**Background**

We rent out and service rehabilitation equipment for hospitals, physiotherapists and patients at home. After an elbow fracture or operation, the joint must be bent and straightened slowly for hours a day without the patient's own effort. We need a tabletop continuous passive motion machine for the elbow. It travels between users, so it must be easy to carry, wipe down, refit and repair.

**Goals**

- Move a left or right elbow from within 5° of straight to at least 105° of flexion, with the upper-arm support at its lowest setting.
- Run at 60 to 200° per minute.
- Adjust the upper-arm support through at least 15°.
- Fit patients whose palm lies 265 to 315 mm from the elbow.
- Give 10 N m rated torque at the swing and never more than 15 N m. This limit must work even if the control software fails.
- Hold position when power fails. The patient needs a stop control in the hand.

**Constraints**

- Loads: 3 kg on the forearm support, 6 kg on the upper-arm support, and 300 N when a patient leans on the middle of the latter. A muscle spasm of 40 N m must do no damage.
- Supply: 12 V from an adapter to IEC 60601-1; drive motor 15 W.
- Drive life: at least 4,000 hours of continuous duty.
- Footprint with all fixed fittings: at most 560 × 190 mm. The moving forearm support may overhang.
- Mass with accessories: at most 9 kg.
- Use indoors, with daily disinfectant wiping. Pads must be replaceable.
- Volume: 800 a year.
- Factory cost: at most €900, with little money tied up in tooling.

The designer's answer:

**A centre where no shaft can go**

The elbow sets the geometry. With the upper arm on its support, I place the joint 207 mm above the table. The forearm should turn about that point, but nothing solid can stand there.

One choice is a powered hinge beside the elbow. That puts a 15 N m drive next to the patient, on one side only, and the machine has to suit both arms. Another is a plain shaft inside the housing. With an 11 mm boss around it, the shaft can't lie higher than about 115 mm under the sloping cover, 92 mm below the elbow. On the same arms, the forearm support would then slide about 103 mm in one stroke, more than their 97 mm track allows.

So I turn the arms about a centre in the air, at 143 mm. Two flat arms stand on rollers that run in curved guides of 100 mm radius. The centre is now 65 mm from the elbow, the slide falls to 70 mm, and 13 mm stays free at each end. The arms swing from level to 95°. The forearm support also tilts freely on the arms, which adds about 22° to the forearm's motion.

The rollers are flanged F608 bearings, two on each side, 31° apart. The guides are milled in two 4 mm S355 cheeks, 22.1 mm wide for 22 mm rollers. Two spigoted tie rods line the cheeks up. One axle carries both rear rollers. The front ones sit on short stubs, because the drive passes between them. A bought curved rail would do the same job, but milling a slot in a plate that I need anyway serves the €900 better.

**Pushing the arms, and knowing how hard**

With no shaft to turn, I can use a toothed segment or a linear actuator. The segment needs gear cutting, a self-locking gearmotor and a separate position sensor. One bought actuator has all of it: a 12 V, 15 W motor, worm, ball screw and sensor. It gives 600 N moving, holds 1,500 N at rest, and is rated for 5,000 hours.

Its stroke is 85 mm, which settles the lever. A rod between the arms at 55 mm radius needs 2 × 55 × sin 47.5° = 81 mm; at 60 mm it would need 88. The effective lever is 55 mm in mid-swing and 37 mm at the ends. At 200°/min the rod moves at 3.2 mm/s, against 4 available.

Motor current is a poor measure of force behind a worm, since friction hides the load. I stand the actuator's tail on a load cell. At a set push or pull, a comparator stops that direction without the controller. No single limit serves the whole swing with any tolerance: the rated torque needs 10 / 0.0368 = 272 N with the arms level, and the ceiling is reached at 15 / 0.055 = 273 N in mid-swing. So the limit is 245 N, and the actuator's position signal raises it to 300 N in the first 8 and the last 13 mm of the stroke, where the lever is under 45 mm. That gives 245 × 0.055 = 13.5 N m at most, 245 × 0.0447 = 11.0 N m where the limit changes, and 300 × 0.0368 = 11.0 N m with the arms level.

Comparators on the board read that signal too, and a broken lead leaves the 245 N. A sensor stuck near an end would let 300 × 0.055 = 16.5 N m through in mid-swing, so the controller must stop the motor if the signal stands still while it runs. Its firmware isn't part of this design yet.

Level is also where weight asks most. The 3 kg load takes 29.4 N × 0.2 m = 5.9 N m. With the moving parts I estimate 7.9, or 9.3 with everything drawn out.

A 40 N m spasm at the short lever puts 40 / 0.0368 = 1,090 N through the same path. The actuator holds 1,500 N, and a 200 kg cell is at 56% of its range. The arms are 4 mm S355. Their narrowest section, the neck under the cover, is about 14 mm wide. It lies about 20 mm beyond the centre, so each arm carries about 23 N m there: 6 × 23,000 / (4 × 14²) = 176 MPa, or about 250 at its 4 mm notch radius, against a yield of 355. The rod's pull and the forearm's push add up to about 1,210 N, 60° off the rollers' middle line. That puts 1,210 / 4 × (cos 60° / cos 15.5° + sin 60° / sin 15.5°) = 1,140 N on each rear roller, a lot for a 608 bearing with a static rating of about 1,370 N, so this goes on the test list. Fully bent, and measured along the arms, the forearm bears on them 206 mm from their centre, but 141 mm from the elbow, where the muscle acts. That makes 40 × 206 / 141 = 58.4 N m at the swing, and 58.4 / 0.0377 = 1,550 N on the actuator, more than it holds.

At each end of the swing, the drive rod presses a limit switch. Two degrees further, the rollers reach the ends of their guides.

**Fitting a patient**

The forearm lies in a rolled 2 mm S355 tray. Acetal shoes carry it in the arms' tracks. I strap every arm with the tray's pivot 150 mm from the elbow, and take up forearm length at the hand. A separate hand plate slides 60 mm on the tray's back under a thumb nut, so its strap lies 259 to 319 mm from the elbow. Putting that adjustment in the track would use up the room that the stroke needs.

The upper arm lies on a padded tray, hinged near its front. A spring plunger catches one of five slots, 5° apart. Leaning with 300 N at 50 mm from the hinge gives 15 N m, or 155 N on the plunger at 97 mm. Three bars under the cover lead the load into the side frames.

The frames stand on the floor's tail, which reaches back under the rounded rear. It puts the rear feet at 460 mm from the nose, below the rest's rear edge at 459. Under the shell's flat bottom they would stand at 400, and 300 N on that edge would tip the machine with 300 × 0.059 = 17.7 N m. With part of the machine's weight, I reckon with 350 N on the rear feet, 48 mm behind the frames' last contact: 350 × 48 / (166 × 3² / 6) = 67 MPa in the tail. A removable screw clamp holds the tail to the table's edge, and a rubber buffer under its grip keeps the tail from being bent.

On the three upper steps, a fully bent forearm would bring its cuff against the upper arm. A third switch, pressed by the near arm's rim, therefore ends the swing at 76°. A fourth, pressed by the rest on its two lower steps, bridges it. If the fourth's lead breaks, the shorter stroke remains.

**Sheet metal for 800 a year**

A moulded shell of this length would need a large tool, to be paid back over 800 machines a year. I cut and bend steel instead. The cover is one strip of 1.2 mm DC01, folded at the nose and rolled round the rear. It is welded to 2 mm side frames, whose openings are closed by 1 mm panels. Rods and sleeves are turned. Foam pads, felt and cuff fabrics are cut on steel-rule dies, the only dedicated cutting tools, and straps are straight webbing.

The 3 mm aluminium floor carries the whole drive, so it can be wired and tested open. The swing unit is stacked from the near arm to the far one, set on the floor and screwed from below. The shell is then lowered over the bare arms. Its leads are plugged in through the near side opening, and the panels close it. The rest goes on next, then the tray, then a bent steel bridge that ties the arms' tips. For service, the panels give access to plugs and board.

No wire runs up the arms. Supply and stop leads enter at the nose and end in keyed plugs on the board, and the actuator's leads have a loop because it rocks. The stop button releases a relay that cuts the motor's supply. Another comparator drops the same relay if the load cell's signal leaves its band.

**Against the brief**

- Elbow range: met, about 2° to 119° on the lowest step.
- Speed: 200°/min met; smooth running at 60 to be tested.
- Upper-arm adjustment: met, 20°.
- Palm distance: met, 259 to 319 mm.
- Left or right arm: met; tray and straps serve both.
- Torque: met in nominal values only, with 11.0 N m at least for the rated 10, and 13.5 at most under the ceiling of 15. That leaves about 9% for the tolerance of cell, position sensor and comparators, which has to be added up and tested. Still open is a position sensor stuck near an end: only the controller's software then keeps the ceiling, and if that fails too, 16.5 N m can get through. Before release, the 300 N need a second sign of position in hardware, such as two switches.
- Holding without power: met by the worm (9.3 / 0.0368 = 253 N of 1,500). Hand-held stop: met.
- 3 kg on the forearm: to be tested; I estimate 9.3 N m at worst, against 11.0. Little is left there to lift against a stiff elbow. The buyer must say how much that takes.
- 6 kg and 300 N on the rest: plunger load is low, 8 MPa on its 5 mm pin; welds, cover and the floor's tail to be tested.
- Spasm: missed fully bent, with 1,550 N on an actuator that holds 1,500. One that holds more is needed, and the other parts must be worked out for that load. With the arms level, actuator, cell and arms have reserve. To be tested are the floor under the cell's block, the rollers, the drive rod (1,090 N × 140 mm / 4 on 168 mm³, about 227 MPa) and the tray at an estimated 230 MPa.
- 12 V, 15 W and a medical adapter: met.
- Life: actuator met, 5,000 hours; guides and shoes to be tested.
- Footprint: met, 506 × 171 mm with aerial and screw heads.
- Mass: to be weighed; about 8.8 kg with the clamp's 0.3, estimated from the parts' volumes. With 9 allowed, the side frames may have to lose weight.
- Wiping: to be tested on coat and fabrics, and in the narrow gap between the floor's tail and the rounded rear. The pads' jersey facing soaks up liquid and must give way to a coated one. Pads: met; the glued ones peel off, and the cuff changes with its strap.
- 800 a year: not shown; the processes need little tooling, but the working hours have to be added up.
- €900: not costed. The bought actuator, standard bearings and bent sheet serve it.

Some weak spots stay open. Raising the rest costs extension: about 16° is left on the 10° step and 30° on the highest. A very thick upper arm lifts the elbow, by my estimate up to 9 mm out of line near extension. The third switch has to be set by hand. A hard push sideways is held by the clamp, whose hold is to be worked out and tested. On a table whose edge it can't grip, only the machine's weight and the feet's suction are left, so the machine must not be used there with an arm strapped in. The buyer has yet to be asked about that.

design.py (build123d, millimetres) builds the pieces and their assembly, and ends with product, the parts list, where each made piece names the folder of its shop programs. Its other words: bodies: what moves as one, the first standing still; joins: how the copies of a body hold; joints: a tree, each at 0 in the pose drawn; after: joints that move first; holds_by: the pair that keeps a setting, or hand, or load; flexible: thin and springy; stops: copies that meet at the end of a range; loops: pins that close a linkage; followers: pushed along until they touch; cables: drawn only; order: each copy with the way it comes from, and how far; show: about six seconds of the product at work; comes_out: pulls right out; beside: lies by the product; in_place: wound, tied or threaded where it sits; carries: the load of its use; yearly: how many are made in a year; spec: the ratings, loads, sizes and flows of such a product; turn: leaves its place by turning; drives: what moves each axis; tools: tool points with their payload. Part 1 of 3:

FILE: design.py
"""Tabletop continuous passive motion (CPM) machine for the elbow."""

from math import asin, atan2, cos, degrees, dist, hypot, radians, sin, tan

from build123d import *


UP = (Align.CENTER, Align.CENTER, Align.MIN)
DOWN = (Align.CENTER, Align.CENTER, Align.MAX)

# Sheet gauges
PANEL_T = 1
SKIN_T = 1.2
TRAY_T = 2
FRAME_T = 2
STAND_T = 3
ARM_T = 4
PAD_T = 4
STRAP_T = 1.5
CLEAR = {2: 2.4, 3: 3.4, 4: 4.5, 5: 5.5, 6: 6.6}  # ISO 273 medium clearance holes
CLINCH = {3: (4.2, 6.3, 1.5), 4: (5.4, 7.9, 2), 6: (8.7, 11, 4)}  # self-clinching nuts: shank, body, height

# Housing: x from the nose, z from the table
LENGTH = 480
WIDTH = 168
HALF = WIDTH / 2 - PANEL_T
INSIDE = HALF - FRAME_T
BOTTOM = 10
DRUM_R = 68
DRUM = (LENGTH - DRUM_R, BOTTOM + DRUM_R)
TOP = BOTTOM + 2 * DRUM_R
DECK = 94
NOSE = (0, 68)
BROW = (16, DECK)
CHIN = (20, BOTTOM)
RAMP_FOOT = (172, DECK)
CREST = (328, TOP)
EDGE_R = 3
RAMP_R = 20
RAMP_ANGLE = degrees(atan2(CREST[1] - RAMP_FOOT[1], CREST[0] - RAMP_FOOT[0]))
CHIN_ANGLE = degrees(atan2(CHIN[0] - NOSE[0], NOSE[1] - CHIN[1]))
LIPS_X = (43, 388)  # free edges of the cover's two lips, under the base
CROSS_BAR_W = 12  # one lies under the hinge block, and two stand on edge at the ends of the posts
RIB_ANGLES = (84, 42)  # on the drum
SLOT_ENDS = (60, 142)  # along the ramp
SLOT_W = 7.5
WIPER = (94, 16, 2)  # felt frame under each slot: length, width, thickness
WIPER_SLOT = (86, 4.6)
TIMER_AT = (58, 16)  # along and across the ramp
TIMER = (40, 70, 4)
TIMER_BODY = (36, 66, 6)
TIMER_LCD = (17, 40)
TIMER_LCD_X = -6
TIMER_KEYS = [(11, y) for y in (-15, 15)]
TIMER_KEY_D = 6
TIMER_LIP, TIMER_LAP, TIMER_GLASS = 0.6, 1.5, 1.6  # the bezel laps display and keys

# Side panel
PANEL_R = 64
PANEL_CORNERS = [(22, 20, 3), (DRUM[0], 20), (175, 90, 20), (18, 90, 3), (5, 69, 3)]
PANEL_SCREWS = [(24, 76), (31, 30), (229, 88), (248, 30), (416, 129), (449, 37)]
VENT_RADII = (30, 40, 50)
VENT_W = 3
VENT_STARTS = (-92, -41)
VENT_ARC = 39
HATCH_FRONT = [(40, 28), (236, 28), (216, 80), (40, 80)]  # service openings behind the panel
HATCH_R = 55
HATCH_REAR = [(260, 28), (DRUM[0], 28), (DRUM[0], DRUM[1] + HATCH_R), (390, DRUM[1] + HATCH_R), (240, 99)]

# Inlet, switch, fuse and stop lead on the chin: places across it
CHIN_DOWN = 21
SWITCH_Y, JACK_Y, FUSE_Y, GLAND_Y = -14, 14, 37, 62
SWITCH_HOLE = (13.1, 19.4)
JACK_D, FUSE_D, GLAND_D = 8, 12, 12
AERIAL_AT = (22, 50)  # below the others, and across
AERIAL = (9, 42)

# Floor
FLOOR_Z = BOTTOM - STAND_T
FLOOR_X = (22, DRUM[0])
TAIL_X = (LIPS_X[1] + 2, LENGTH)  # the floor's tail carries the side frames, and reaches back under the drum
FLOOR_HALF = INSIDE - 3.5
FLOOR_FLANGE = 19  # 6 under the sweep of the arms, and below the sill of the hatches
FLOOR_R = 7
FEET = [(x, y) for x in (34, 460) for y in (-54, 54)]  # the rear ones stand under the tail, below the rest's rear edge
FLOOR_SCREWS = [(34, -20), (34, 20), *[(400, y) for y in (-54, -20, 20, 54)]]
TAIL_BUFFER = (468, 20, 6)  # under the clamp's grip: x, diameter, height
FOOT_D = 40
FOOT_STUD = 10

# Swing arms: u runs along the slot from the pivot, v toward the user
PIVOT = (279, 143)  # the centre of the roller guides, in the air under the elbow
POSE = 60  # slot above the horizontal
SWING = (-60, 35)  # between the limit switches: 0 to 120 degrees at the elbow, and 125 on the rest's second step
RAISED_SWING = 16  # where flexion ends on the rest's three upper steps, so that the cuff stays off the upper arm
OVERRUN = 2  # degrees further, to the ends of the guides
ARM_IN = 70
ARM_OUT = ARM_IN + ARM_T
ARM_MID = ARM_IN + ARM_T / 2
KNEE = 25
LEG_W = (-5, 20)
STRIP_V = (34, 70)
HEEL_U = 110
TIP_U = 285
TIP_R = 22
TRACK_U = (123, 232)
TRACK_V = 58
TRACK_W = 8.2
HANGER = (59, -1, 2.5)  # hole for the coating hook: along the leg, across it, diameter
NECK = 16  # where the leg ends under the cover, and spreads into a fan
NOTCH = (26.5, 282)  # radius and angle in the side view; it takes the end of the cover's slot at full extension
BOSS_R = 11
BRIDGE_W = 38
BRIDGE_BACK = (64, 5)  # half width and v of its inner face
BRIDGE_KINK = STRIP_V[0] - 3
BRIDGE_SCREWS = [(271, 61), (271, 49)]
BRIDGE_PIN = (260, 47)
BRIDGE_PIN_D = 4
BUMPER = (30, 116, 2)

# Rollers and rods at the foot of the arms; angles in the side view, about the pivot
ARC_R = 100
ROLLER_ANGLES = (256, 287)
ROLLER = (8, 22, 7)  # F608-2RS
ROLLER_FLANGE = (25, 1.5)
ROLLER_RING_D = 12.5
SPACER = (8, 12, 1)
ROLLER_IN = ARM_IN - SPACER[2] - ROLLER[2]
END_PLAY = 0.3  # each side, between a roller's flange and its cheek
DRIVE_R, DRIVE_ANGLE = 55, 276
BAR_D = 12
SLIP = 0.03  # off the shaft, for parts that slide on
SPIGOT = (8, 3.5)
STUB_HEAD = 5
END_THREAD = (5, 13, 17)  # M5, thread depth, drilled depth
LEAD_IN = 0.5

# Stand and limit switches, about the pivot
CHEEK_T = 4
CHEEK_OUT = ARM_IN - SPACER[2] - ROLLER_FLANGE[1] - END_PLAY
CHEEK_IN = CHEEK_OUT - CHEEK_T
ARC_W = ROLLER[1] + 0.1
ARC_ENDS = (ROLLER_ANGLES[0] - SWING[1] - OVERRUN, ROLLER_ANGLES[1] - SWING[0] + OVERRUN)
CRESCENT_R = (77, 119)
CRESCENT_SHORT = 2  # degrees
CHEEK_X = (-61, 73)
CHEEK_HIP = 14
CHEEK_FOOT = 22
CHEEK_SCREWS_X = (-52, 6, 64)
CHEEK_SCREW_Y = 48
TIES = [(-43, -115), (93, -81)]
LIMIT_LEAD = 3  # degrees from the end of the swing to dead centre; the drive rod has then pressed the switch 0.8 in
LIMIT_ANGLES = (DRIVE_ANGLE - SWING[0] + LIMIT_LEAD, DRIVE_ANGLE - SWING[1] - LIMIT_LEAD)
LIMIT_TRAVEL = 1.5
LIMIT_BODY = (10, 20, 6.4)
LIMIT_TIP = DRIVE_R + 4.6
LIMIT_FACE = LIMIT_TIP + 5.2
LIMIT_HOLES = [(LIMIT_FACE + 7.1, y) for y in (-4.75, 4.75)]
LOBE_R, LOBE = 75, (20, 22)  # one for each switch, and one between them for a clip
CLIP_ANGLE = sum(LIMIT_ANGLES) / 2

# A third switch, outside the near cheek: the arm's round hem keeps it pressed from the end of the shorter stroke on
HEM_R = ARC_R + BOSS_R
HEM_PRESS = 1  # more than the rest's cam, as the arm gives way under load
HEM_LEAD = 1.5  # degrees before dead centre, where the arm has pressed it 0.7 in
HEM_ANGLE = ROLLER_ANGLES[0] - RAISED_SWING - HEM_LEAD
HEM_BACK = HEM_R - HEM_PRESS - LIMIT_TIP
SWITCH_SPACER_T = 1.5  # brings its plunger into the plane of the arm

# Actuator, and the load cell that it pushes against
ANCHOR = (75, 38)
TAIL_W, TAIL_R = 27, 9
ROD_D = 16
EYE = (30, 8)
BALL = (18, 10)  # GE12C
MOTOR_Y = 37
FORK_OUT = 36
PIN_D = 8
PIN_PLAY = 0.05
PIN_HEAD = (12, 2.5)
PIN_GRIP = FORK_OUT + 0.8
PIN_L = 40
CLIP = (6, 12, 0.7)  # DIN 6799 6
BUSH = (10, 7.5, 15, 1)  # flanged plain bush 8 x 10: outside, length, flange, flange thickness
BUSH_PRESS = 0.06
CELL = (80, 12.7)  # 200 kg in steel: a spasm of 40 N m puts 1090 N on it, 56% of its range
CELL_WEB = 2.8
CELL_SLOPE = 16  # the actuator's mean slope; it rocks by 3 degrees each way
CELL_FACE = -17  # from the anchor pin
CELL_Y = -55  # from its free end's screws to its fixed end's
CELL_SCREWS_Y = (-7.5, 7.5)
CELL_BLOCK = (30, 25, 40)
CELL_FOOT = (90, 10)  # the block's sole reaches under the actuator, so that its screws lie on both sides of the force
CELL_BLOCK_SCREWS = [(x, y) for x in (-9, 9) for y in (0, 70)]
CELL_BLOCK_THREAD = (5, 11)

# Control board
BOARD = (110, 52, 1.6)
BOARD_R = 2
BOARD_AT = (159, -46)
BOARD_HOLES = [(x, y) for x in (-50, 50) for y in (-21, 21)]
STANDOFF = (4.2, 8)
BOARD_Z = FLOOR_Z + STANDOFF[1]
JST = {"VH": (3.96, 3.9, 8.5, 9.4), "XH": (2.5, 4.9, 5.8, 7), "PH": (2, 3.9, 4.5, 6)}  # pitch, length beyond the pins, width, height
PLUG_GRIP = 0.04  # the plug's friction lock
SOCKETS = {  # series, poles, x, y, turn
    "Supply": ("VH", 2, -48, 0, 90),
    "Motor": ("XH", 2, 6, 20, 0),
    "Stop": ("PH", 2, -38, -21, 0),
    "Limit": ("XH", 5, 50, -8, 90),
    "Sensor": ("XH", 3, 50, 8, 90),
    "Timer": ("PH", 3, 38, -21, 0),
    "Force": ("PH", 4, -14, 22, 0),  # two poles for ground
    "Rest": ("PH", 5, 24, -21, 0),  # three poles are idle, so that no other plug fits
}
RECEIVER_AT = (6, -15)
RECEIVER = (16, 11, 1)
RECEIVER_LIFT = 2.5
UFL = (2, 1.2, 2.5)  # U.FL socket: diameter, height, height with its plug

# Forearm tray: x toward the hand from its pivot, y toward the user
CUFF_U = 185
CUFF_TILT = 6
TILT = (-4.4, 40)  # against the track: from the bridge to the end of the pin's slot
ELBOW = (292, 207)  # of an adult whose upper arm lies on the rest
CUFF_REACH = 150  # from the elbow to the tray's pivot, for every arm; the track allows 137 to 162
TRAY_HALF = 67
TRAY_DEPTH = 41
TRAY_R = 35
TRAY_X = (-12, 88)  # it ends behind the bridge, where the hand plate takes over
TRAY_EDGE, PAD_EDGE = 57, 69  # degrees round the corner
TRAY_SLOT = (41.5, 6)  # degrees round the corner, width
EAR = (56, 8)  # how far it reaches from the pivot, along x and y
TILT_PIN = (4, 10, 10.5)  # diameter, length, distance from the screw
TILT_PIN_SEAT, TILT_PIN_OVER = 3.97, 0.01  # reamed for an ISO 8734 dowel, which is m6
TILT_SLOT = (4.4, -12)  # width, and the tilt at its idle end
SHOE = (12, 7.8, 6.4)  # between its round ends, width, depth
WELD_NUT = (7, 3.5)  # DIN 928 M4, on the inner face of each ear
EAR_HOLE = 4.3  # ISO 273 fine
SHOE_FLANGE = 1.5
SHOE_BORE = 6
SPRING = (6.2, 0.25, 1.2)  # bowed spring washer: bore, strip, free height; its 18 N give the glide 7 N of drag
SPRING_GAP = 0.7
SLEEVE_FLANGE = (13, 1.8)
SLEEVE_EDGE = 0.3
SLIDE_SLEEVE = (SHOE_BORE - 0.06, 4.2, ARM_OUT + SHOE_FLANGE + SPRING_GAP - TRAY_HALF, 0.1)  # outside, bore, length, edge of the end that bears on the ear
STRAP_W = 38
CUFF_X = 14
CUFF_HALF = 54
CUFF_TOP = 50
CUFF_R = 44
CUFF_PAD = (84, 5)
CUFF_PAD_X = 9
CUFF_SLEEVE = (78, 2, 48)  # length, thickness, degrees down each side
LAYER = STRAP_T + 0.1

# Hand plate, in the tray's frame: it lies on the tray's back, and draws out to suit the forearm's length
HAND_PLATE_X = (70, 135)
HAND_TRAVEL = 60
HAND_PLAY = 0.5  # each side, over the tray
HAND_SLOT = 38.5  # the strap's slot: degrees round the corner
HAND_PAD_X = (TRAY_X[1] + 1, HAND_PLATE_X[1] + 2)
HAND_PAD_SLOT = (35, 52)  # from and to, in degrees round the corner
TONGUE_X, TONGUE_W = -9, 60  # it runs under the forearm strap
PEG_X, STUD_X = 57, 75  # both stand in the tongue's slot
PEG = (4, 4)
STUD = (4, 8)
CLINCH_BITE = 0.14
THUMB_NUT = (15.8, 4)  # over the knurl, and height
NUT_CROWN = (7.8, 1.4)  # a flat cone, on which the nut rides up the edge of the bridge when the tray lies low: its top and height
HAND_X = 109
HAND_W = 25
HAND_RISE = 2
HAND_R = 18

# Upper-arm rest: x toward the user from its hinge
HINGE = (350, 155)
REST_TILT = 4
REST_STEPS = (0, 5, 10, 15, 20)
REST_X = (-29, 110)
REST_Z = 12
REST_FLAT = 47
REST_WING = (20, 40)  # length, angle
REST_R = 12
REST_SLOT = (6, 4)  # bar, slot
REST_STRAPS_X = (35, 81)
REST_STRAP_W = 38
REST_KNEE = 39
REST_LEAN = 18
REST_RISE = 65
REST_TIP = 6
REST_TIP_R = 14
REST_TAB = 28  # the doubled end of an outer strap: degrees up the arch
REST_LAP = (6, 9)  # of strap and loop, below and above the knee
ARCH_R = 48
LUG_OUT = 44
LUG = (18, 7)
LUG_BORE = 8.2
LUG_PLAY = 0.6  # each side
BLOCK = (12, 15)
BLOCK_HALF = LUG_OUT - FRAME_T - LUG_PLAY
BLOCK_SCREWS_Y = (-18, 18)
HINGE_SLEEVE = (7.9, 5.2, FRAME_T + 2 * LUG_PLAY, SLEEVE_EDGE)
SECTOR_R = (78, 104)  # the holed sector behind the post
SECTOR_ARC = 42
REST_LIFT = 30  # degrees up, at which the sectors leave the cover
SECTOR_SLOT = (49, 80, 4.5)  # its way through the cover: degrees on the drum, width
GUIDE_R, INDEX_R = 86, 97
INDEX_D = 5
INDEX_PULL = 5
INDEX_CLEAR = 8.4
INDEX_SLOT = (6.8, 5.4)  # long along the radius, to take up the welding of the posts
GUIDE_SLOT = 6.5
POST_IN = 53
POST_OUT = POST_IN + STAND_T
POST_X = (422, 455)
POST_TOP = 170
POST_SCREWS = [(x, 164) for x in (431, 445)]
GUIDE_BLOCK = (30, 22, 8)

# Switch in the drum that the near sector's inner edge presses on the rest's two lower steps; about the hinge
SENSE_ANGLE = -29
CAM_PRESS = 0.9
SENSE_Y = FRAME_T / 2 - LUG_OUT
BRACKET_TAB = (46, 64, -42)  # from and to in x, lower edge
BRACKET_ARM = 22
BRACKET_END = 26  # its foot lies under both screws of the hinge block

# Cable clips
CLIP_EYE = 4.5  # from a clip's sole to the leads in it
DECK_CLIPS = [(48, 26, 90), (92, -54, 0)]  # x, y, turn; under the deck, for the leads from the chin
ROOF_Y = -51  # the rest switch's lead runs under the cover here
ROOF_CLIP_X = 374
RAMP_CLIPS = (140, 66)  # along the ramp

# Accessories on the table; the remote is laid down beside the machine
REMOTE = (128, 44, 20)
REMOTE_AT = (408, -178, -68)
ADAPTER = (112, 50, 32)
ADAPTER_AT = (230, 140)
STOP_GRIP = (26, 62)
STOP_AT = (370, 112)
TABLE_CLAMP = (100, 50, 16)  # opening, throat, thickness
TABLE_CLAMP_AT = (230, -150)


def polar(radius, angle, centre=(0, 0)):
    """The point at that distance and angle from centre."""
    return (centre[0] + radius * cos(radians(angle)), centre[1] + radius * sin(radians(angle)))


def turned(point, angle):
    """The point turned about the origin."""
    return polar(point[1], angle + 90, polar(point[0], angle))


def meet(p, a, q, b):
    """Where the line through p at angle a crosses the line through q at angle b."""
    return polar(((q[0] - p[0]) * sin(radians(b)) - (q[1] - p[1]) * cos(radians(b))) / sin(radians(b - a)), a, p)


def flat_face(edges):
    """The face inside those edges, looking up."""
    face = Face(Wire(edges))
    return face if face.normal_at().Z > 0 else -face


def rounded(corners):
    """A flat face from its corners, each (x, y) or (x, y, radius)."""
    runs = []
    for before, here, after in zip(corners[-1:] + corners[:-1], corners, corners[1:] + corners[:1]):
        p, radius = Vector(*here[:2]), here[2] if len(here) > 2 else 0
        a, b = (Vector(*before[:2]) - p).normalized(), (Vector(*after[:2]) - p).normalized()
        half = radians(a.get_angle(b)) / 2
        runs.append([p + a * (radius / tan(half)), p + (a + b).normalized() * (radius / sin(half) - radius), p + b * (radius / tan(half))] if radius else [p])
    edges = []
    for run, following in zip(runs, runs[1:] + runs[:1]):
        if len(run) == 3:
            edges.append(Edge.make_three_point_arc(*run))
        if (following[0] - run[-1]).length > 1e-6:
            edges.append(Edge.make_line(run[-1], following[0]))
    return flat_face(edges)


def band(path, thickness, gap=0):
    """The section of a bent sheet that lies gap to the left of path; a corner (x, y, radius) gives the radius of the path."""
    ways = [degrees(atan2(q[1] - p[1], q[0] - p[0])) for p, q in zip(path, path[1:])]
    sides = []
    for shift in (gap, gap + thickness):
        side = [polar(shift, ways[0] + 90, path[0])]
        for corner, a, b in zip(path[1:], ways, ways[1:]):
            side.append((*meet(polar(shift, a + 90, corner), a, polar(shift, b + 90, corner), b), corner[2] - (shift if sin(radians(b - a)) > 0 else -shift)))
        sides.append(side + [polar(shift, ways[-1] + 90, path[-1])])
    return rounded(sides[0] + sides[1][::-1])


def grazing(point, centre, radius):
    """The angle of the line from point that touches a circle; it passes on the left if radius is positive."""
    return degrees(atan2(centre[1] - point[1], centre[0] - point[0]) + asin(radius / dist(point, centre)))


def arc(radius, start, end, centre=(0, 0)):
    return Edge.make_three_point_arc(*[polar(radius, angle, centre) for angle in (start, (start + end) / 2, end)])


def across(path):
    """A symmetric path from its right half."""
    return [(-p[0], *p[1:]) for p in path[::-1]] + list(path)


def facing(point, way):
    """A place whose z axis points that way."""
    return Plane(origin=point, z_dir=way).location


def side_on(point, y, angle=0):
    """A place at (x, z) and y whose xy plane is the side view, turned by angle; its z axis points to the near side."""
    return Pos(point[0], y, point[1]) * Rot(90, 0, 0) * Rot(0, 0, angle)


def both_sides(point, y, angle=0):
    """The place at -y and its twin at +y; the z axis of each points outward, the x axis at angle."""
    return [side_on(point, -y, angle), side_on(point, y, angle) * Rot(180, 0, 0)]


# Places that follow from the sizes
RAMP = Pos(RAMP_FOOT[0], 0, RAMP_FOOT[1]) * Rot(0, -RAMP_ANGLE, 0)
CHIN_FACE = Pos(NOSE[0], 0, NOSE[1]) * Rot(0, -90 - CHIN_ANGLE, 0) * Pos(-CHIN_DOWN, 0, 0)
ARM = Pos(PIVOT[0], 0, PIVOT[1]) * Rot(-90, 0, 0) * Rot(0, 0, 180 + POSE)
TRAY = ARM * Pos(CUFF_U, TRACK_V, 0) * Rot(0, 0, CUFF_TILT)
REST = Pos(HINGE[0], 0, HINGE[1]) * Rot(0, -REST_TILT, 0)
DRIVE_PIN = polar(DRIVE_R, DRIVE_ANGLE, PIVOT)
ACTUATOR_ANGLE = degrees(atan2(DRIVE_PIN[1] - ANCHOR[1], DRIVE_PIN[0] - ANCHOR[0]))
ACTUATOR_L = dist(ANCHOR, DRIVE_PIN)
ACTUATOR = Pos(ANCHOR[0], 0, ANCHOR[1]) * Rot(0, -ACTUATOR_ANGLE, 0)
CELL_PLACE = Pos(ANCHOR[0], 0, ANCHOR[1]) * Rot(0, -CELL_SLOPE, 0)
CELL_BLOCK_MIDDLE = polar(CELL_FACE + CELL_BLOCK[0] / 2, CELL_SLOPE, ANCHOR)
CELL_BLOCK_X = meet(CELL_BLOCK_MIDDLE, CELL_SLOPE + 90, (0, BOTTOM), 0)[0]
ARM_HOLES = [polar(radius, 180 - POSE - angle) for radius, angle in (*[(ARC_R, a) for a in ROLLER_ANGLES], (DRIVE_R, DRIVE_ANGLE))]  # front roller, rear roller, drive rod
TRAY_SECTION = Plane(origin=(0, 0, 0), x_dir=(0, 0, -1), z_dir=(1, 0, 0))
TRAY_CORNER = (TRAY_HALF - TRAY_R, TRAY_R - TRAY_DEPTH)
TRAY_PATH = across([(TRAY_HALF, -TRAY_DEPTH, TRAY_R), (TRAY_HALF, EAR[1])])
HAND_CORNER = (TRAY_CORNER[0] + HAND_PLAY, TRAY_CORNER[1])
HAND_PATH = across([(TRAY_HALF + HAND_PLAY, -TRAY_DEPTH, TRAY_R), (TRAY_HALF + HAND_PLAY, EAR[1])])
HAND_BACK = -TRAY_DEPTH - FRAME_T
WING_TIP = polar(REST_WING[0], REST_WING[1], (REST_FLAT, REST_Z))
REST_PATH = across([(REST_FLAT, REST_Z, REST_R), WING_TIP])
STRAP_HALF = WING_TIP[0] + 0.7
BAR_UNDERSIDE = TOP - SKIN_T - STAND_T
BRACKET_FACE = SENSE_Y + LIMIT_BODY[2] / 2
SENSE_REACH = SECTOR_R[0] + CAM_PRESS + LIMIT_TIP
SENSE_HOLES = [turned((SENSE_REACH - x, y), SENSE_ANGLE) for x, y in LIMIT_HOLES]


# ---------------------------------------------------------------- housing


def housing_outline():
    """Corners of the side view, from the foot of the drum round to the chin."""
    return [(LENGTH, BOTTOM, DRUM_R), (LENGTH, TOP, DRUM_R), (*CREST, RAMP_R), (*RAMP_FOOT, RAMP_R), (*BROW, EDGE_R), (*NOSE, EDGE_R), (*CHIN, EDGE_R)]


def make_cover():
    with BuildPart() as cover:
        with BuildSketch(Plane.XZ):
            add(band([(LIPS_X[1], BOTTOM), *housing_outline(), (LIPS_X[0], BOTTOM)], SKIN_T))
        extrude(amount=INSIDE, both=True)
        with BuildSketch(Plane(RAMP)):
            with Locations(*[(sum(SLOT_ENDS) / 2, y) for y in (-ARM_MID, ARM_MID)]):
                RectangleRounded(SLOT_ENDS[1] - SLOT_ENDS[0], SLOT_W, 1)
            with Locations(TIMER_AT):
                RectangleRounded(TIMER_BODY[0] + 0.4, TIMER_BODY[1] + 0.4, 1)
        with BuildSketch(Plane(CHIN_FACE)):
            with Locations((0, SWITCH_Y)):
                Rectangle(*SWITCH_HOLE)
            for y, d in ((JACK_Y, JACK_D), (FUSE_Y, FUSE_D), (GLAND_Y, GLAND_D)):
                with Locations((0, y)):
                    Circle(d / 2 + 0.15)
            with Locations((-AERIAL_AT[0], AERIAL_AT[1])):
                Circle(JACK_D / 2 + 0.15)
        with BuildSketch(Plane.XY.offset(TOP)):
            with Locations(*[(HINGE[0], y) for y in BLOCK_SCREWS_Y]):
                Circle(CLEAR[5] / 2)
        with BuildSketch(Plane.XY.offset(BOTTOM)):  # holes for the clinch nuts
            with Locations(*FEET[:2]):
                Circle(CLINCH[6][0] / 2)
            with Locations(*FLOOR_SCREWS):
                Circle(CLINCH[4][0] / 2)
        extrude(amount=2 * SKIN_T, both=True, mode=Mode.SUBTRACT)
        with BuildSketch(*[Plane.XZ.offset(y) for y in (FRAME_T / 2 - LUG_OUT, LUG_OUT - FRAME_T / 2)]):
            add(rounded([DRUM, polar(2 * DRUM_R, SECTOR_SLOT[0], DRUM), polar(2 * DRUM_R, SECTOR_SLOT[1], DRUM)]))
        extrude(amount=SECTOR_SLOT[2] / 2, both=True, mode=Mode.SUBTRACT)
    return cover.part


def make_side_frame():
    with BuildPart() as frame:
        with BuildSketch() as hatch:
            add(rounded(HATCH_REAR))
            with Locations(DRUM):
                Circle(HATCH_R)
            with Locations(*PANEL_SCREWS):
                Circle(6, mode=Mode.SUBTRACT)
            add(rounded([(*p, 8) for p in HATCH_FRONT]))
        with BuildSketch() as outline:
            add(rounded(housing_outline()))
            add(hatch.sketch, mode=Mode.SUBTRACT)
            with Locations(*PANEL_SCREWS):
                Circle(CLINCH[3][0] / 2, mode=Mode.SUBTRACT)
        extrude(outline.sketch, amount=FRAME_T)
    return frame.part


def make_cross_bar():
    """Leads the load of the rest into the side frames"""
    with BuildPart() as bar:
        Box(CROSS_BAR_W, 2 * INSIDE, STAND_T, align=UP)
        with Locations(*[(0, y) for y in BLOCK_SCREWS_Y]):
            Hole(CLEAR[5] / 2)
    return bar.part


def make_side_panel():
    foot = PANEL_CORNERS[2]
    rise = degrees(atan2(DRUM[1] - foot[1], DRUM[0] - foot[0]) + asin(PANEL_R / hypot(DRUM[0] - foot[0], DRUM[1] - foot[1])))
    with BuildPart() as panel:
        with BuildSketch():
            add(rounded(PANEL_CORNERS[:2] + [polar(PANEL_R, 90 + rise, DRUM)] + PANEL_CORNERS[2:]))
            with Locations(DRUM):
                Circle(PANEL_R)
            for radius in VENT_RADII:
                for start in VENT_STARTS:
                    SlotArc(arc(radius, start, start + VENT_ARC, DRUM), VENT_W, mode=Mode.SUBTRACT)
            with Locations(*PANEL_SCREWS):
                Circle(CLEAR[3] / 2, mode=Mode.SUBTRACT)
        extrude(amount=PANEL_T)
    return panel.part


def make_slot_wiper():
    with BuildPart() as wiper:
        with BuildSketch():
            RectangleRounded(WIPER[0], WIPER[1], 3)
            RectangleRounded(*WIPER_SLOT, 1, mode=Mode.SUBTRACT)
        extrude(amount=WIPER[2])
    return wiper.part


def floor_fixings():
    """Places of the screws for the cell's block and the stand, and of the board's standoffs."""
    block = [(CELL_BLOCK_X + x, CELL_Y + y) for x, y in CELL_BLOCK_SCREWS]
    stand = [(PIVOT[0] + x, y) for y in (-CHEEK_SCREW_Y, CHEEK_SCREW_Y) for x in CHEEK_SCREWS_X]
    return block, stand, [(BOARD_AT[0] + x, BOARD_AT[1] + y) for x, y in BOARD_HOLES]


def make_floor():
    """A flanged tray that carries the whole drive"""
    block, stand, board = floor_fixings()
    with BuildPart() as floor:
        with BuildSketch(Plane.YZ.offset(LIPS_X[0] + 2)):
            add(band(across([(FLOOR_HALF, 0, FLOOR_R), (FLOOR_HALF, FLOOR_FLANGE)]), STAND_T))
        extrude(amount=LIPS_X[1] - LIPS_X[0] - 4)
        with BuildSketch():
            with Locations((sum(FLOOR_X) / 2, 0)):
                RectangleRounded(FLOOR_X[1] - FLOOR_X[0], 2 * (FLOOR_HALF - FLOOR_R - STAND_T), 5)
            with Locations((sum(TAIL_X) / 2, 0)):
                RectangleRounded(TAIL_X[1] - TAIL_X[0], 2 * HALF, 8)
        extrude(amount=STAND_T)
        for places, d in ((FEET[:2], CLEAR[6] + 0.4), (FEET[2:], CLINCH[6][0]), (FLOOR_SCREWS, CLEAR[4] + 0.5), (block + stand, CLEAR[5] + 0.5), (board, STANDOFF[0])):
            with Locations(*places):
                Hole(d / 2)
    return floor.part


# ---------------------------------------------------------------- arms and forearm tray


def fan_corners():
    """The arm's outline under the cover, from the notch round both rollers to the throat"""
    front, rear = ARM_HOLES[:2]
    notch, throat = polar(NOTCH[0], 180 - POSE - NOTCH[1]), turned((-NECK, LEG_W[0]), KNEE)
    at_front, at_rear = ((polar(HEM_R, 180 - POSE - angle), 270 - POSE - angle) for angle in ROLLER_ANGLES)
    return [(*notch, 4), (*meet(notch, grazing(notch, rear, -BOSS_R), *at_rear), BOSS_R), (*meet(*at_rear, *at_front), HEM_R),
            (*meet(throat, grazing(throat, front, BOSS_R), *at_front), BOSS_R), (*throat, 10)]


def make_swing_arm():
    leg = lambda along, out: turned((along, out), KNEE)
    outline = [
        (TIP_U, STRIP_V[0], 3), (TIP_U, STRIP_V[1], TIP_R),
        (*meet(leg(0, LEG_W[1]), KNEE, (0, STRIP_V[1]), 0), 40),
        (*leg(-NECK - 4, LEG_W[1]), 10), *fan_corners(),
        (*meet(leg(0, LEG_W[0]), KNEE, (HEEL_U, 0), 90), 2), (HEEL_U, STRIP_V[0], 6)]
    with BuildPart() as arm:
        with BuildSketch():
            add(rounded(outline))
            with Locations((sum(TRACK_U) / 2, TRACK_V)):
                SlotCenterToCenter(TRACK_U[1] - TRACK_U[0], TRACK_W, mode=Mode.SUBTRACT)
        extrude(amount=ARM_T)
        with Locations(*ARM_HOLES):
            Hole(SPIGOT[0] / 2)
        with Locations(*BRIDGE_SCREWS):
            Hole(3 / 2)  # M3
        with Locations(BRIDGE_PIN):
            Hole(BRIDGE_PIN_D / 2)
        with Locations(leg(*HANGER[:2])):
            Hole(HANGER[2] / 2)
    return arm.part


def make_bridge():
    with BuildPart() as bridge:
        with BuildSketch(TRAY_SECTION.offset(TIP_U - BRIDGE_W)):
            add(band(across([(*BRIDGE_BACK, FRAME_T), (ARM_OUT, BRIDGE_KINK, FRAME_T), (ARM_OUT, STRIP_V[1])]), FRAME_T, -FRAME_T))
        extrude(amount=BRIDGE_W)
        tips = bridge.edges().filter_by(Axis.Z).group_by(Axis.Y)[-1]
        fillet(tips.group_by(Axis.X)[-1], TIP_R)
        with Locations(*BRIDGE_SCREWS):
            Hole(CLEAR[3] / 2 + 0.1)
        with Locations(BRIDGE_PIN):
            Hole(BRIDGE_PIN_D / 2)
    return bridge.part


def make_bridge_bumper():
    with BuildPart() as bumper:
        with BuildSketch():
            RectangleRounded(BUMPER[0], BUMPER[1], 3)
        extrude(amount=BUMPER[2])
    return bumper.part


def tray_wall(angle, inward=TRAY_T / 2, corner=TRAY_CORNER):
    """The plane that touches the tray's corner at that angle: x along the tray, y up the wall."""
    z, y = polar(TRAY_R - inward, angle - 90, corner)
    return Plane(origin=(0, y, z), x_dir=(1, 0, 0), z_dir=(0, -cos(radians(angle)), sin(radians(angle))))


def tray_rim(start, end):
    """What is cut away above the rim from start on, with the round corner at the hand's end."""
    return rounded([(start, 0, 4), (end, 0, 7), (end, -8), (end + 5, -8), (end + 5, 60), (start, 60)])


def make_forearm_tray():
    with BuildPart() as tray:
        with BuildSketch(TRAY_SECTION.offset(TRAY_X[0])):
            add(band(TRAY_PATH, TRAY_T))
        extrude(amount=TRAY_X[1] - TRAY_X[0])
        with BuildSketch(tray_wall(TRAY_EDGE)):
            add(tray_rim(EAR[0], TRAY_X[1]))
        extrude(amount=30, both=True, mode=Mode.SUBTRACT)
        with BuildSketch(tray_wall(TRAY_SLOT[0])):
            with Locations((CUFF_X, 0)):
                RectangleRounded(STRAP_W + 4, TRAY_SLOT[1], 1.5)
        extrude(amount=2 * TRAY_T, both=True, mode=Mode.SUBTRACT)
        split(bisect_by=Plane.XY)
        fillet(tray.edges().filter_by(Axis.Z).group_by(Axis.Y)[-1], 8)
        Hole(EAR_HOLE / 2)
        with BuildSketch():  # the tilt pin's slot
            play = degrees((TILT_SLOT[0] - TILT_PIN[0]) / 2 / TILT_PIN[2])
            SlotArc(arc(TILT_PIN[2], play - TILT[1], -TILT_SLOT[1]), TILT_SLOT[0])
        extrude(amount=TRAY_HALF, mode=Mode.SUBTRACT)
        mirror(about=Plane.XY)
        for x, d in ((PEG_X, PEG[0]), (STUD_X, STUD[0])):  # seats of peg and stud
            with Locations(facing((x, -TRAY_DEPTH, 0), (0, -1, 0))):
                Hole(d / 2, TRAY_T)
    return tray.part


def make_hand_plate():
    """Carries the hand; a thumb nut clamps its slotted tongue to the tray's back."""
    start, end = HAND_PLATE_X
    with BuildPart() as plate:
        with BuildSketch(TRAY_SECTION.offset(start)):
            add(band(HAND_PATH, FRAME_T, -FRAME_T))
        extrude(amount=end - start)
        with BuildSketch(tray_wall(TRAY_EDGE, -FRAME_T / 2, HAND_CORNER)):
            add(rounded([(start - 5, -8), (start, -8), (start, 0, 7), (end, 0, 7), (end, -8), (end + 5, -8), (end + 5, 60), (start - 5, 60)]))
        extrude(amount=30, both=True, mode=Mode.SUBTRACT)
        with BuildSketch(tray_wall(HAND_SLOT, -FRAME_T / 2, HAND_CORNER)):
            with Locations((HAND_X, 0)):
                RectangleRounded(HAND_W + 4, TRAY_SLOT[1], 1.5)
        extrude(amount=2 * FRAME_T, both=True, mode=Mode.SUBTRACT)
        split(bisect_by=Plane.XY)
        mirror(about=Plane.XY)
        with BuildSketch(Plane.XZ.offset(TRAY_DEPTH)):  # tongue
            add(rounded([(TONGUE_X, -TONGUE_W / 2, 10), (start, -TONGUE_W / 2), (start, TONGUE_W / 2), (TONGUE_X, TONGUE_W / 2, 10)]))
        extrude(amount=FRAME_T)
        with BuildSketch(Plane.XZ.offset(TRAY_DEPTH)):
            with Locations(((PEG_X - HAND_TRAVEL + STUD_X) / 2, 0)):
                SlotOverall(STUD_X - PEG_X + HAND_TRAVEL + STUD[0] + 0.2, CLEAR[4])
        extrude(amount=FRAME_T, mode=Mode.SUBTRACT)
    return plate.part


def make_thumb_nut():
    """Knurled; z = 0 on the hand plate"""
    (d, high), (top, rise) = THUMB_NUT, NUT_CROWN
    with BuildPart() as nut:
        with BuildSketch(Plane.XZ):
            Polygon((0, 0), (d / 2, 0), (d / 2, high - rise), (top / 2, high), (0, high), align=None)
        revolve(axis=Axis.Z)
        chamfer(nut.edges().sort_by(Axis.Z)[0], SLEEVE_EDGE)
        Hole(STUD[0] / 2)  # M4
    return nut.part


def shoe_outline():
    with BuildSketch() as outline:
        with Locations((SHOE[0] / 2, 0)):
            SlotCenterToCenter(*SHOE[:2])
    return outline.face()


def make_slide_shoe():
    """Glides in the arm's track, and is the bush on which the tray tilts; z = 0 under the flange."""
    with BuildPart() as shoe:
        extrude(shoe_outline(), amount=-SHOE[2])
        chamfer(shoe.edges().group_by(Axis.Z)[0], SLEEVE_EDGE)
        Cylinder(SLEEVE_FLANGE[0] / 2, SHOE_FLANGE, align=UP)
        with Locations((0, 0, SHOE_FLANGE)):
            CounterSinkHole(SHOE_BORE / 2, SHOE_BORE / 2 + SLEEVE_EDGE, counter_sink_angle=90)
        with Locations((TILT_PIN[2], 0)):
            Hole(TILT_PIN_SEAT / 2)
    return shoe.part


def make_forearm_pad():
    end = TRAY_X[1]
    with BuildPart() as pad:
        with BuildSketch(TRAY_SECTION.offset(TRAY_X[0])):
            add(band(TRAY_PATH, PAD_T, TRAY_T))
        extrude(amount=end - TRAY_X[0])
        with BuildSketch(tray_wall(PAD_EDGE, TRAY_T + PAD_T / 2)):
            add(tray_rim(TRAY_X[0] - 5, end))
        with BuildSketch(tray_wall(TRAY_SLOT[0] - 3)):  # notch for the forearm strap
            with Locations((CUFF_X - 5, 0)):
                Rectangle(STRAP_W + 14, 30, align=(Align.CENTER, Align.MIN))
        extrude(amount=30, both=True, mode=Mode.SUBTRACT)
        split(bisect_by=Plane.XY)
        mirror(about=Plane.XY)
    return pad.part


def make_hand_pad():
    start, end = HAND_PAD_X
    with BuildPart() as pad:
        with BuildSketch(TRAY_SECTION.offset(start)):
            add(band(HAND_PATH, PAD_T))
        extrude(amount=end - start)
        with BuildSketch(tray_wall(PAD_EDGE, PAD_T / 2, HAND_CORNER)):
            add(tray_rim(start - 5, end))
        extrude(amount=30, both=True, mode=Mode.SUBTRACT)
        with BuildSketch(TRAY_SECTION.offset(HAND_X)):  # slot for the hand strap
            add(rounded([HAND_CORNER, *[polar(TRAY_R + PAD_T, angle - 90, HAND_CORNER) for angle in HAND_PAD_SLOT]]))
            mirror(about=Plane.YZ)
        extrude(amount=HAND_W / 2 + 2, both=True, mode=Mode.SUBTRACT)
        split(bisect_by=Plane.XY)
        mirror(about=Plane.XY)
    return pad.part


def under_tray():
    """The right half of a strap's way round the back of the hand plate, or of its tongue, and in through the slot."""
    leave, radius = HAND_SLOT - 9.5, TRAY_R + FRAME_T
    corner = (HAND_CORNER[0] + radius * tan(radians(leave / 2)), HAND_BACK)
    return [(*corner, radius), (*meet(corner, leave, (CUFF_HALF, 0), 90), 2)]


def make_forearm_strap():
    """Hook-and-loop webbing; its ends overlap on the far side"""
    path = [(-CUFF_HALF, 0), *across(under_tray()), (CUFF_HALF, CUFF_TOP, CUFF_R), (-CUFF_HALF - LAYER, CUFF_TOP, CUFF_R), (-CUFF_HALF - LAYER, -28)]
    with BuildPart() as strap:
        with BuildSketch(TRAY_SECTION):
            add(band(path, STRAP_T, -STRAP_T))
        extrude(amount=STRAP_W / 2, both=True)
    return strap.part


def make_cuff_pad():
    length, thickness = CUFF_PAD
    with BuildPart() as pad:
        with BuildSketch(TRAY_SECTION):
            add(band([(CUFF_HALF, 0), (CUFF_HALF, CUFF_TOP, CUFF_R), (-CUFF_HALF, CUFF_TOP, CUFF_R), (-CUFF_HALF, 0)], thickness))
        extrude(amount=length / 2, both=True)
    return pad.part


def make_cuff_sleeve():
    """Covers the strap where it lies on the cuff pad; both are sewn to the strap."""
    length, thickness, fall = CUFF_SLEEVE
    corner = (CUFF_HALF + LAYER - CUFF_R + CUFF_R * tan(radians(fall / 2)), CUFF_TOP)
    hem = polar(CUFF_R * tan(radians(fall / 2)) + 9, -fall, corner)
    with BuildPart() as sleeve:
        with BuildSketch(TRAY_SECTION):
            add(band(across([(*corner, CUFF_R), hem]), thickness, STRAP_T))
        extrude(amount=length / 2, both=True)
        fillet([e for e in sleeve.edges().filter_by(GeomType.LINE) if abs(e.length - thickness) < 0.01], 8)
    return sleeve.part


def make_hand_strap():
    """Straight hook-and-loop webbing; it passes under the hand plate, and its ends overlap on the palm."""
    path = [(CUFF_HALF - HAND_R - 1, HAND_RISE + LAYER), (-CUFF_HALF, HAND_RISE + LAYER, HAND_R), *across(under_tray()), (CUFF_HALF, HAND_RISE, HAND_R), (HAND_R + 1 - CUFF_HALF, HAND_RISE)]
    with BuildPart() as strap:
        with BuildSketch(TRAY_SECTION):
            add(band(path, STRAP_T, -STRAP_T))
        extrude(amount=HAND_W / 2, both=True)
    return strap.part


# ---------------------------------------------------------------- upper-arm rest


def rest_wing(side):
    """The underside of a wing of the rest, at its edge: x along the rest, y outward on the far side, inward on the near one."""
    return Plane(Pos(0, side * WING_TIP[0], WING_TIP[1]) * Rot(side * REST_WING[1], 0, 0))


def wing_corners(part, thickness):
    """The short edges at the corners of the wings, from front to rear."""
    return part.edges().filter_by(lambda e: abs(e.length - thickness) < 0.01 and abs(e.center().Y) > REST_FLAT + 8).group_by(Axis.X)


def make_rest_tray():
    bar, slot = REST_SLOT
    with BuildPart() as tray:
        with BuildSketch(Plane.YZ.offset(REST_X[0])):
            add(band(REST_PATH, FRAME_T))
        extrude(amount=REST_X[1] - REST_X[0])
        fillet(wing_corners(tray, FRAME_T)[0], 14)
        fillet(wing_corners(tray, FRAME_T)[-1], 5)
        for side in (-1, 1):
            with BuildSketch(rest_wing(side)):
                with Locations(*[(x, -side * (bar + slot / 2)) for x in REST_STRAPS_X]):
                    RectangleRounded(REST_STRAP_W + 3, slot, 1)
        extrude(amount=2 * FRAME_T, both=True, mode=Mode.SUBTRACT)
    return tray.part


def make_rest_pad():
    with BuildPart() as pad:
        with BuildSketch(Plane.YZ.offset(REST_X[0])):
            add(band(REST_PATH, PAD_T, FRAME_T))
        extrude(amount=REST_X[1] - REST_X[0])
        fillet(wing_corners(pad, PAD_T)[0], 14)
        fillet(wing_corners(pad, PAD_T)[-1], 5)
        for side in (-1, 1):
            with BuildSketch(rest_wing(side)):  # notches for the straps
                with Locations(*[(x, 0) for x in REST_STRAPS_X]):
                    RectangleRounded(REST_STRAP_W + 3, 2 * sum(REST_SLOT), 1)
        extrude(amount=2 * PAD_T, mode=Mode.SUBTRACT)
    return pad.part


def make_rest_frame():
    """Carries the tray: two lugs at the hinge, two holed sectors at the posts."""
    with BuildSketch() as side:
        Circle(SECTOR_R[1])
        Circle(SECTOR_R[0], mode=Mode.SUBTRACT)
        add(rounded([(0, 0), polar(2 * SECTOR_R[1], -SECTOR_ARC), (2 * SECTOR_R[1], 0)]), mode=Mode.INTERSECT)
        fillet(side.vertices().sort_by(Axis.Y)[:2], 4)
        add(rounded([(SECTOR_R[0], 0), (SECTOR_R[1], 0), (SECTOR_R[1], REST_Z), (SECTOR_R[0], REST_Z)]))
        add(rounded([(-LUG[0] / 2, -LUG[1], LUG[1]), (LUG[0] / 2, -LUG[1], LUG[1]), (LUG[0] / 2, REST_Z), (-LUG[0] / 2, REST_Z)]))
        Circle(LUG_BORE / 2, mode=Mode.SUBTRACT)
        SlotArc(arc(GUIDE_R, -REST_TILT, -REST_TILT - REST_STEPS[-1]), GUIDE_SLOT, mode=Mode.SUBTRACT)
        with PolarLocations(INDEX_R, len(REST_STEPS), -REST_TILT, -REST_STEPS[-1], endpoint=True):
            SlotOverall(*INDEX_SLOT, mode=Mode.SUBTRACT)
    with BuildPart() as frame:
        with BuildSketch(Plane.YZ.offset(-LUG[0] / 2)):
            add(band(across([(LUG_OUT, REST_Z, 2.5 * FRAME_T), (LUG_OUT, -SECTOR_R[1])]), FRAME_T, -FRAME_T))
        extrude(amount=SECTOR_R[1] + LUG[0] / 2)
        extrude(Plane.XZ * side.sketch, amount=LUG_OUT, both=True, mode=Mode.INTERSECT)
        with BuildSketch(Plane.XY.offset(REST_Z - FRAME_T)):
            with Locations(((SECTOR_R[1] - LUG[0] / 2) / 2, 0)):
                Rectangle(SECTOR_R[1] + LUG[0] / 2, 2 * (LUG_OUT - 4 * FRAME_T))
                RectangleRounded(SECTOR_R[0] - LUG[0], LUG_OUT, 8, mode=Mode.SUBTRACT)
        extrude(amount=FRAME_T)
    return frame.part


def make_strap_loop():
    """A short length of webbing, folded round the bar of a slot; drawn on the far side."""
    fold, top = 165, REST_KNEE + REST_LAP[1]
    first = meet((STRAP_HALF, 0), 90, WING_TIP, REST_WING[1])
    second = polar(-REST_SLOT[0] - 0.3 - STRAP_T * tan(radians(fold / 2)), REST_WING[1], WING_TIP)
    third = meet(second, REST_WING[1] + 180 - fold, (STRAP_HALF - 0.1, 0), 90)
    with BuildPart() as loop:
        with BuildSketch(Plane.YZ):
            add(band([(STRAP_HALF, top), (*first, STRAP_T), (*second, STRAP_T), (*third, 3 * STRAP_T), (third[0], top)], STRAP_T))
        extrude(amount=REST_STRAP_W / 2, both=True)
    return loop.part


def make_inner_strap():
    """Straight hook webbing, sewn to a loop on the near side; z = 0 at the knee."""
    wall = STRAP_HALF + STRAP_T
    with BuildPart() as strap:
        with BuildSketch(Plane.YZ):
            add(band([(-wall, -REST_LAP[0]), (-wall, REST_RISE, ARCH_R), (STRAP_HALF, REST_RISE, ARCH_R), (STRAP_HALF, REST_RISE - ARCH_R - 2)], STRAP_T))
        extrude(amount=REST_STRAP_W / 2, both=True)
    return strap.part


def make_outer_strap():
    """Straight loop webbing with a round tip, sewn to a loop on the far side; z = 0 at the knee."""
    wall, corner = STRAP_HALF + STRAP_T, (REST_RISE + STRAP_T, ARCH_R + STRAP_T)
    with BuildPart() as strap:
        with BuildSketch(Plane.YZ):
            add(band([(-wall - STRAP_T, REST_TIP), (-wall - STRAP_T, *corner), (wall, *corner), (wall, -REST_LAP[0])], STRAP_T))
        extrude(amount=REST_STRAP_W / 2, both=True)
        fillet(strap.edges().filter_by(Axis.Y).filter_by(lambda e: e.center().Y < -wall).group_by(Axis.Z)[0], REST_TIP_R)
    return strap.part


def make_strap_tab():
    """A patch of plain webbing, sewn on an outer strap's tip to pull it by; z = 0 at the knee."""
    wall, radius = STRAP_HALF + 3 * STRAP_T, ARCH_R + 2 * STRAP_T
    reach = radius * tan(radians(REST_TAB / 2))
    corner = (-wall, REST_RISE - ARCH_R + reach)
    with BuildPart() as tab:
        with BuildSketch(Plane.YZ):
            add(band([(-wall, REST_TIP), (*corner, radius), polar(reach + 1, 90 - REST_TAB, corner)], STRAP_T))
        extrude(amount=REST_STRAP_W / 2, both=True)
        fillet(tab.edges().filter_by(Axis.Y).group_by(Axis.Z)[0], REST_TIP_R)
    return tab.part


def make_rest_post():
    """Stands on the drum; drawn about the rest's hinge."""
    x0, x1 = (x - HINGE[0] for x in POST_X)
    with BuildPart() as post:
        with BuildSketch():
            add(rounded([(x0, DRUM[1] - HINGE[1] + 20), (x1, DRUM[1] - HINGE[1] + 20), (x1, POST_TOP - HINGE[1], 5), (x0, POST_TOP - HINGE[1], 3)]))
            with Locations((DRUM[0] - HINGE[0], DRUM[1] - HINGE[1])):
                Circle(DRUM_R, mode=Mode.SUBTRACT)
        extrude(amount=STAND_T)
        with Locations((GUIDE_R, 0)):
            Hole(CLEAR[5] / 2)
        with Locations((INDEX_R, 0)):
            Hole(INDEX_CLEAR / 2)
        with Locations(*[(x - HINGE[0], z - HINGE[1]) for x, z in POST_SCREWS]):
            Hole(CLEAR[2] / 2)
    return post.part


def guide_block_holes():
    """Tapped holes of a guide block, about the hinge: (x, z, thread)."""
    return [(GUIDE_R, 0, 5), (INDEX_R, 0, 8), *[(x - HINGE[0], z - HINGE[1], 2) for x, z in POST_SCREWS]]


def make_guide_block():
    """Lies between post and sector, and holds the plunger and the guide screw"""
    with BuildPart() as block:
        with BuildSketch():
            with Locations((POST_X[1] - HINGE[0] - 0.5, POST_TOP - HINGE[1] - 1)):
                RectangleRounded(GUIDE_BLOCK[0], GUIDE_BLOCK[1], 4, align=Align.MAX)
        extrude(amount=GUIDE_BLOCK[2])
        for x, z, thread in guide_block_holes():
            with Locations((x, z)):
                Hole(thread / 2)
    return block.part


def make_hinge_block():
    """Drawn about the hinge, which runs along y."""
    with BuildPart() as block:
        with Locations((0, 0, TOP - HINGE[1])):
            Box(BLOCK[0], 2 * BLOCK_HALF, BLOCK[1], align=UP)
        with Locations(*[facing((0, side * BLOCK_HALF, 0), (0, side, 0)) for side in (-1, 1)]):
            Hole(END_THREAD[0] / 2, END_THREAD[1])
        with Locations(*[(0, y, 0) for y in BLOCK_SCREWS_Y]):
            Hole(5 / 2)  # M5
    return block.part

def make_switch_bracket():
    """Holds the rest switch from the hinge block's screws, above the sweep of the roller axle; drawn about the hinge"""
    top, (start, end, low) = BAR_UNDERSIDE - HINGE[1], BRACKET_TAB
    edge, half = BRACKET_FACE + 2 * FRAME_T, CROSS_BAR_W / 2
    inner = edge + BRACKET_ARM
    with BuildPart() as bracket:
        with BuildSketch(Plane.YZ.offset(start)):
            add(band([(BRACKET_FACE, low), (BRACKET_FACE, top, 2 * FRAME_T), (inner, top)], FRAME_T, -FRAME_T))
        extrude(amount=end - start)
        fillet(bracket.edges().filter_by(Axis.Y).group_by(Axis.Z)[0], 3)
        with BuildSketch(Plane.XY.offset(top)):
            add(rounded([(-half, edge + FRAME_T, 3), (start, edge + FRAME_T), (start, inner), (half, inner, 4), (half, BRACKET_END, 3), (-half, BRACKET_END, 3)]))
        extrude(amount=-FRAME_T)
        with Locations(*[(0, y, top) for y in BLOCK_SCREWS_Y]):
            Hole(CLEAR[5] / 2)
        with Locations(*[side_on(p, BRACKET_FACE) for p in SENSE_HOLES]):
            Hole(2 / 2, FRAME_T)  # M2
    return bracket.part


def sleeve(outside, bore, length, edge):
    """A flanged sleeve that a screw clamps: z = 0 under the flange."""
    with BuildPart() as part:
        Cylinder(SLEEVE_FLANGE[0] / 2, SLEEVE_FLANGE[1], align=UP)
        Cylinder(outside / 2, length, align=DOWN)
        chamfer(part.edges().sort_by(Axis.Z)[0], edge)
        chamfer(part.edges().sort_by(Axis.Z)[-1], SLEEVE_EDGE)
        Hole(bore / 2)
    return part.part


def make_slide_sleeve():
    return sleeve(*SLIDE_SLEEVE)


def make_hinge_sleeve():
    return sleeve(*HINGE_SLEEVE)


# ---------------------------------------------------------------- drive, all of it


def limit_holes():
    return [turned(p, angle) for angle in LIMIT_ANGLES for p in LIMIT_HOLES] + [turned((x + HEM_BACK, y), HEM_ANGLE) for x, y in LIMIT_HOLES]


def make_switch_spacer():
    """Lies under the third limit switch"""
    deep, long = LIMIT_BODY[:2]
    with BuildPart() as spacer:
        with BuildSketch():
            with Locations((LIMIT_HOLES[0][0], 0)):
                RectangleRounded(deep, long, 2)
            with Locations(*LIMIT_HOLES):
                Circle(CLEAR[2] / 2, mode=Mode.SUBTRACT)
        extrude(amount=SWITCH_SPACER_T)
    return spacer.part


def guide_slot(width):
    with BuildSketch() as slot:
        SlotArc(arc(ARC_R, *ARC_ENDS), width)
    return slot.face()


def stand_cheek(side, slot):
    """One wall of the stand, with the curved guide for two rollers and a foot turned inward; drawn about the pivot."""
    sole, (inner, outer) = BOTTOM - PIVOT[1], CRESCENT_R
    ends = (ARC_ENDS[0] + CRESCENT_SHORT, ARC_ENDS[1] - CRESCENT_SHORT)
    hip, back = sole + CHEEK_HIP, (TIES[1][0] + BAR_D, TIES[1][1] - BAR_D / 2)
    with BuildSketch(Plane.XZ) as outline:
        SlotArc(arc((inner + outer) / 2, *ends), outer - inner)
        add(rounded([polar(outer, ends[0]), (CHEEK_X[0], hip), (CHEEK_X[0], sole), (CHEEK_X[1], sole), (CHEEK_X[1], hip), (*back, BAR_D), polar(outer, ends[1]), (0, 0)]))
        Circle(inner, mode=Mode.SUBTRACT)
        for angle in (*LIMIT_ANGLES, CLIP_ANGLE) if side < 0 else ():
            with Locations(polar(LOBE_R, angle)):
                RectangleRounded(*LOBE, 3, rotation=angle)
        add(guide_slot(slot), mode=Mode.SUBTRACT)
        with Locations(*TIES):
            Circle(SPIGOT[0] / 2, mode=Mode.SUBTRACT)
        for point in limit_holes() if side < 0 else ():
            with Locations(point):
                Circle(2 / 2, mode=Mode.SUBTRACT)  # M2
    path = [(side * (CHEEK_IN - CHEEK_FOOT), sole), (side * CHEEK_OUT, sole, 2.5 * CHEEK_T), (side * CHEEK_OUT, CHEEK_HIP)]
    with BuildPart() as cheek:
        with BuildSketch(Plane.YZ):
            add(band(path[::side], CHEEK_T))
        extrude(amount=2 * outer, both=True)
        extrude(outline.sketch, amount=HALF, both=True, mode=Mode.INTERSECT)
        with Locations(*[(x, side * CHEEK_SCREW_Y, sole + CHEEK_T) for x in CHEEK_SCREWS_X]):
            Hole(5 / 2, CHEEK_T)  # M5
    return cheek.part


def make_near_cheek(slot=ARC_W):
    return stand_cheek(-1, slot)


def make_far_cheek(slot=ARC_W):
    return stand_cheek(1, slot)


def tapped_end(thread=END_THREAD):
    """The room of a blind tapped hole that runs from z = 0 down."""
    d, depth, drilled = thread
    with BuildPart() as hole:
        Cylinder(d / 2, depth, align=DOWN)
        Cylinder(0.42 * d, drilled, align=DOWN)
    return hole.part


def rod_profile(start, shoulder, plate, d=BAR_D):
    """Radius and place along a rod, from start over its shoulder to the spigot's end, in the plate whose inner face is given."""
    spigot, end = (SPIGOT[0] - SLIP) / 2, plate + SPIGOT[1]
    return [(d / 2, start), (d / 2, shoulder - LEAD_IN), (d / 2 - LEAD_IN, shoulder), (spigot, shoulder), (spigot, end - 0.4), (spigot - 0.4, end)]


TIE_PROFILE = rod_profile(0, CHEEK_IN, CHEEK_IN)
AXLE_PROFILE = rod_profile(0, ROLLER_IN, ARM_IN)
DRIVE_PROFILE = rod_profile(0, ARM_IN, ARM_IN, BAR_D - 0.04)
STUB_PROFILE = rod_profile(ROLLER_IN - STUB_HEAD, ROLLER_IN, ARM_IN)


def cross_rod(profile):
    """A rod with a spigot and an M5 thread at each end."""
    end = profile[-1][1]
    with BuildPart() as rod:
        with BuildSketch(Plane.XZ):
            Polygon((0, 0), *profile, (0, end), align=None)
        revolve(axis=Axis.Z)
        with Locations((0, 0, end)):
            add(tapped_end(), mode=Mode.SUBTRACT)
        mirror(about=Plane.XY)
    return rod.part


def make_tie_rod():
    """Spaces the two cheeks, and dowels their guides to each other."""
    return cross_rod(TIE_PROFILE)


def make_roller_axle():
    """Ties the two arms, and carries both rear rollers."""
    return cross_rod(AXLE_PROFILE)


def make_drive_rod():
    """Ties the two arms and works the limit switches; the actuator's eye finds its own place on it."""
    return cross_rod(DRIVE_PROFILE)


def make_roller_stub():
    """Carries a front roller, and leaves the middle free for the actuator; z = 0 midway between the arms."""
    with BuildPart() as stub:
        with BuildSketch(Plane.XZ):
            Polygon((0, STUB_PROFILE[0][1]), *STUB_PROFILE, (0, STUB_PROFILE[-1][1]), align=None)
        revolve(axis=Axis.Z)
        chamfer(stub.edges().sort_by(Axis.Z)[0], LEAD_IN)
        with Locations((0, 0, ARM_IN)):
            Hole(5 / 2)  # M5
    return stub.part


def make_anchor_clevis():
    """Drawn about its pin; its back is screwed to the load cell's free end."""
    with BuildPart() as clevis:
        with BuildSketch(Plane.XY):
            add(band([(TAIL_R, FORK_OUT / 2), (CELL_FACE, FORK_OUT / 2, 2 * STAND_T), (CELL_FACE, -FORK_OUT / 2, 2 * STAND_T), (TAIL_R, -FORK_OUT / 2)], STAND_T))
        extrude(amount=TAIL_R, both=True)
        fillet(clevis.edges().filter_by(Axis.Y).group_by(Axis.X)[-1], TAIL_R - 1)
        with Locations(facing((0, FORK_OUT / 2, 0), (0, 1, 0))):
            CounterSinkHole(PIN_D / 2, PIN_D / 2 + LEAD_IN, counter_sink_angle=90)
        with Locations(*[facing((CELL_FACE, y, 0), (-1, 0, 0)) for y in CELL_SCREWS_Y]):
            Hole(CLEAR[4] / 2, STAND_T)
    return clevis.part


def cell_block_bores():
    """Where the load cell's two screws enter the back of its block, from the block's origin."""
    x, z = polar(CELL_BLOCK[0] / 2, CELL_SLOPE, CELL_BLOCK_MIDDLE)
    return [(x - CELL_BLOCK_X, y, z - BOTTOM) for y in CELL_SCREWS_Y]
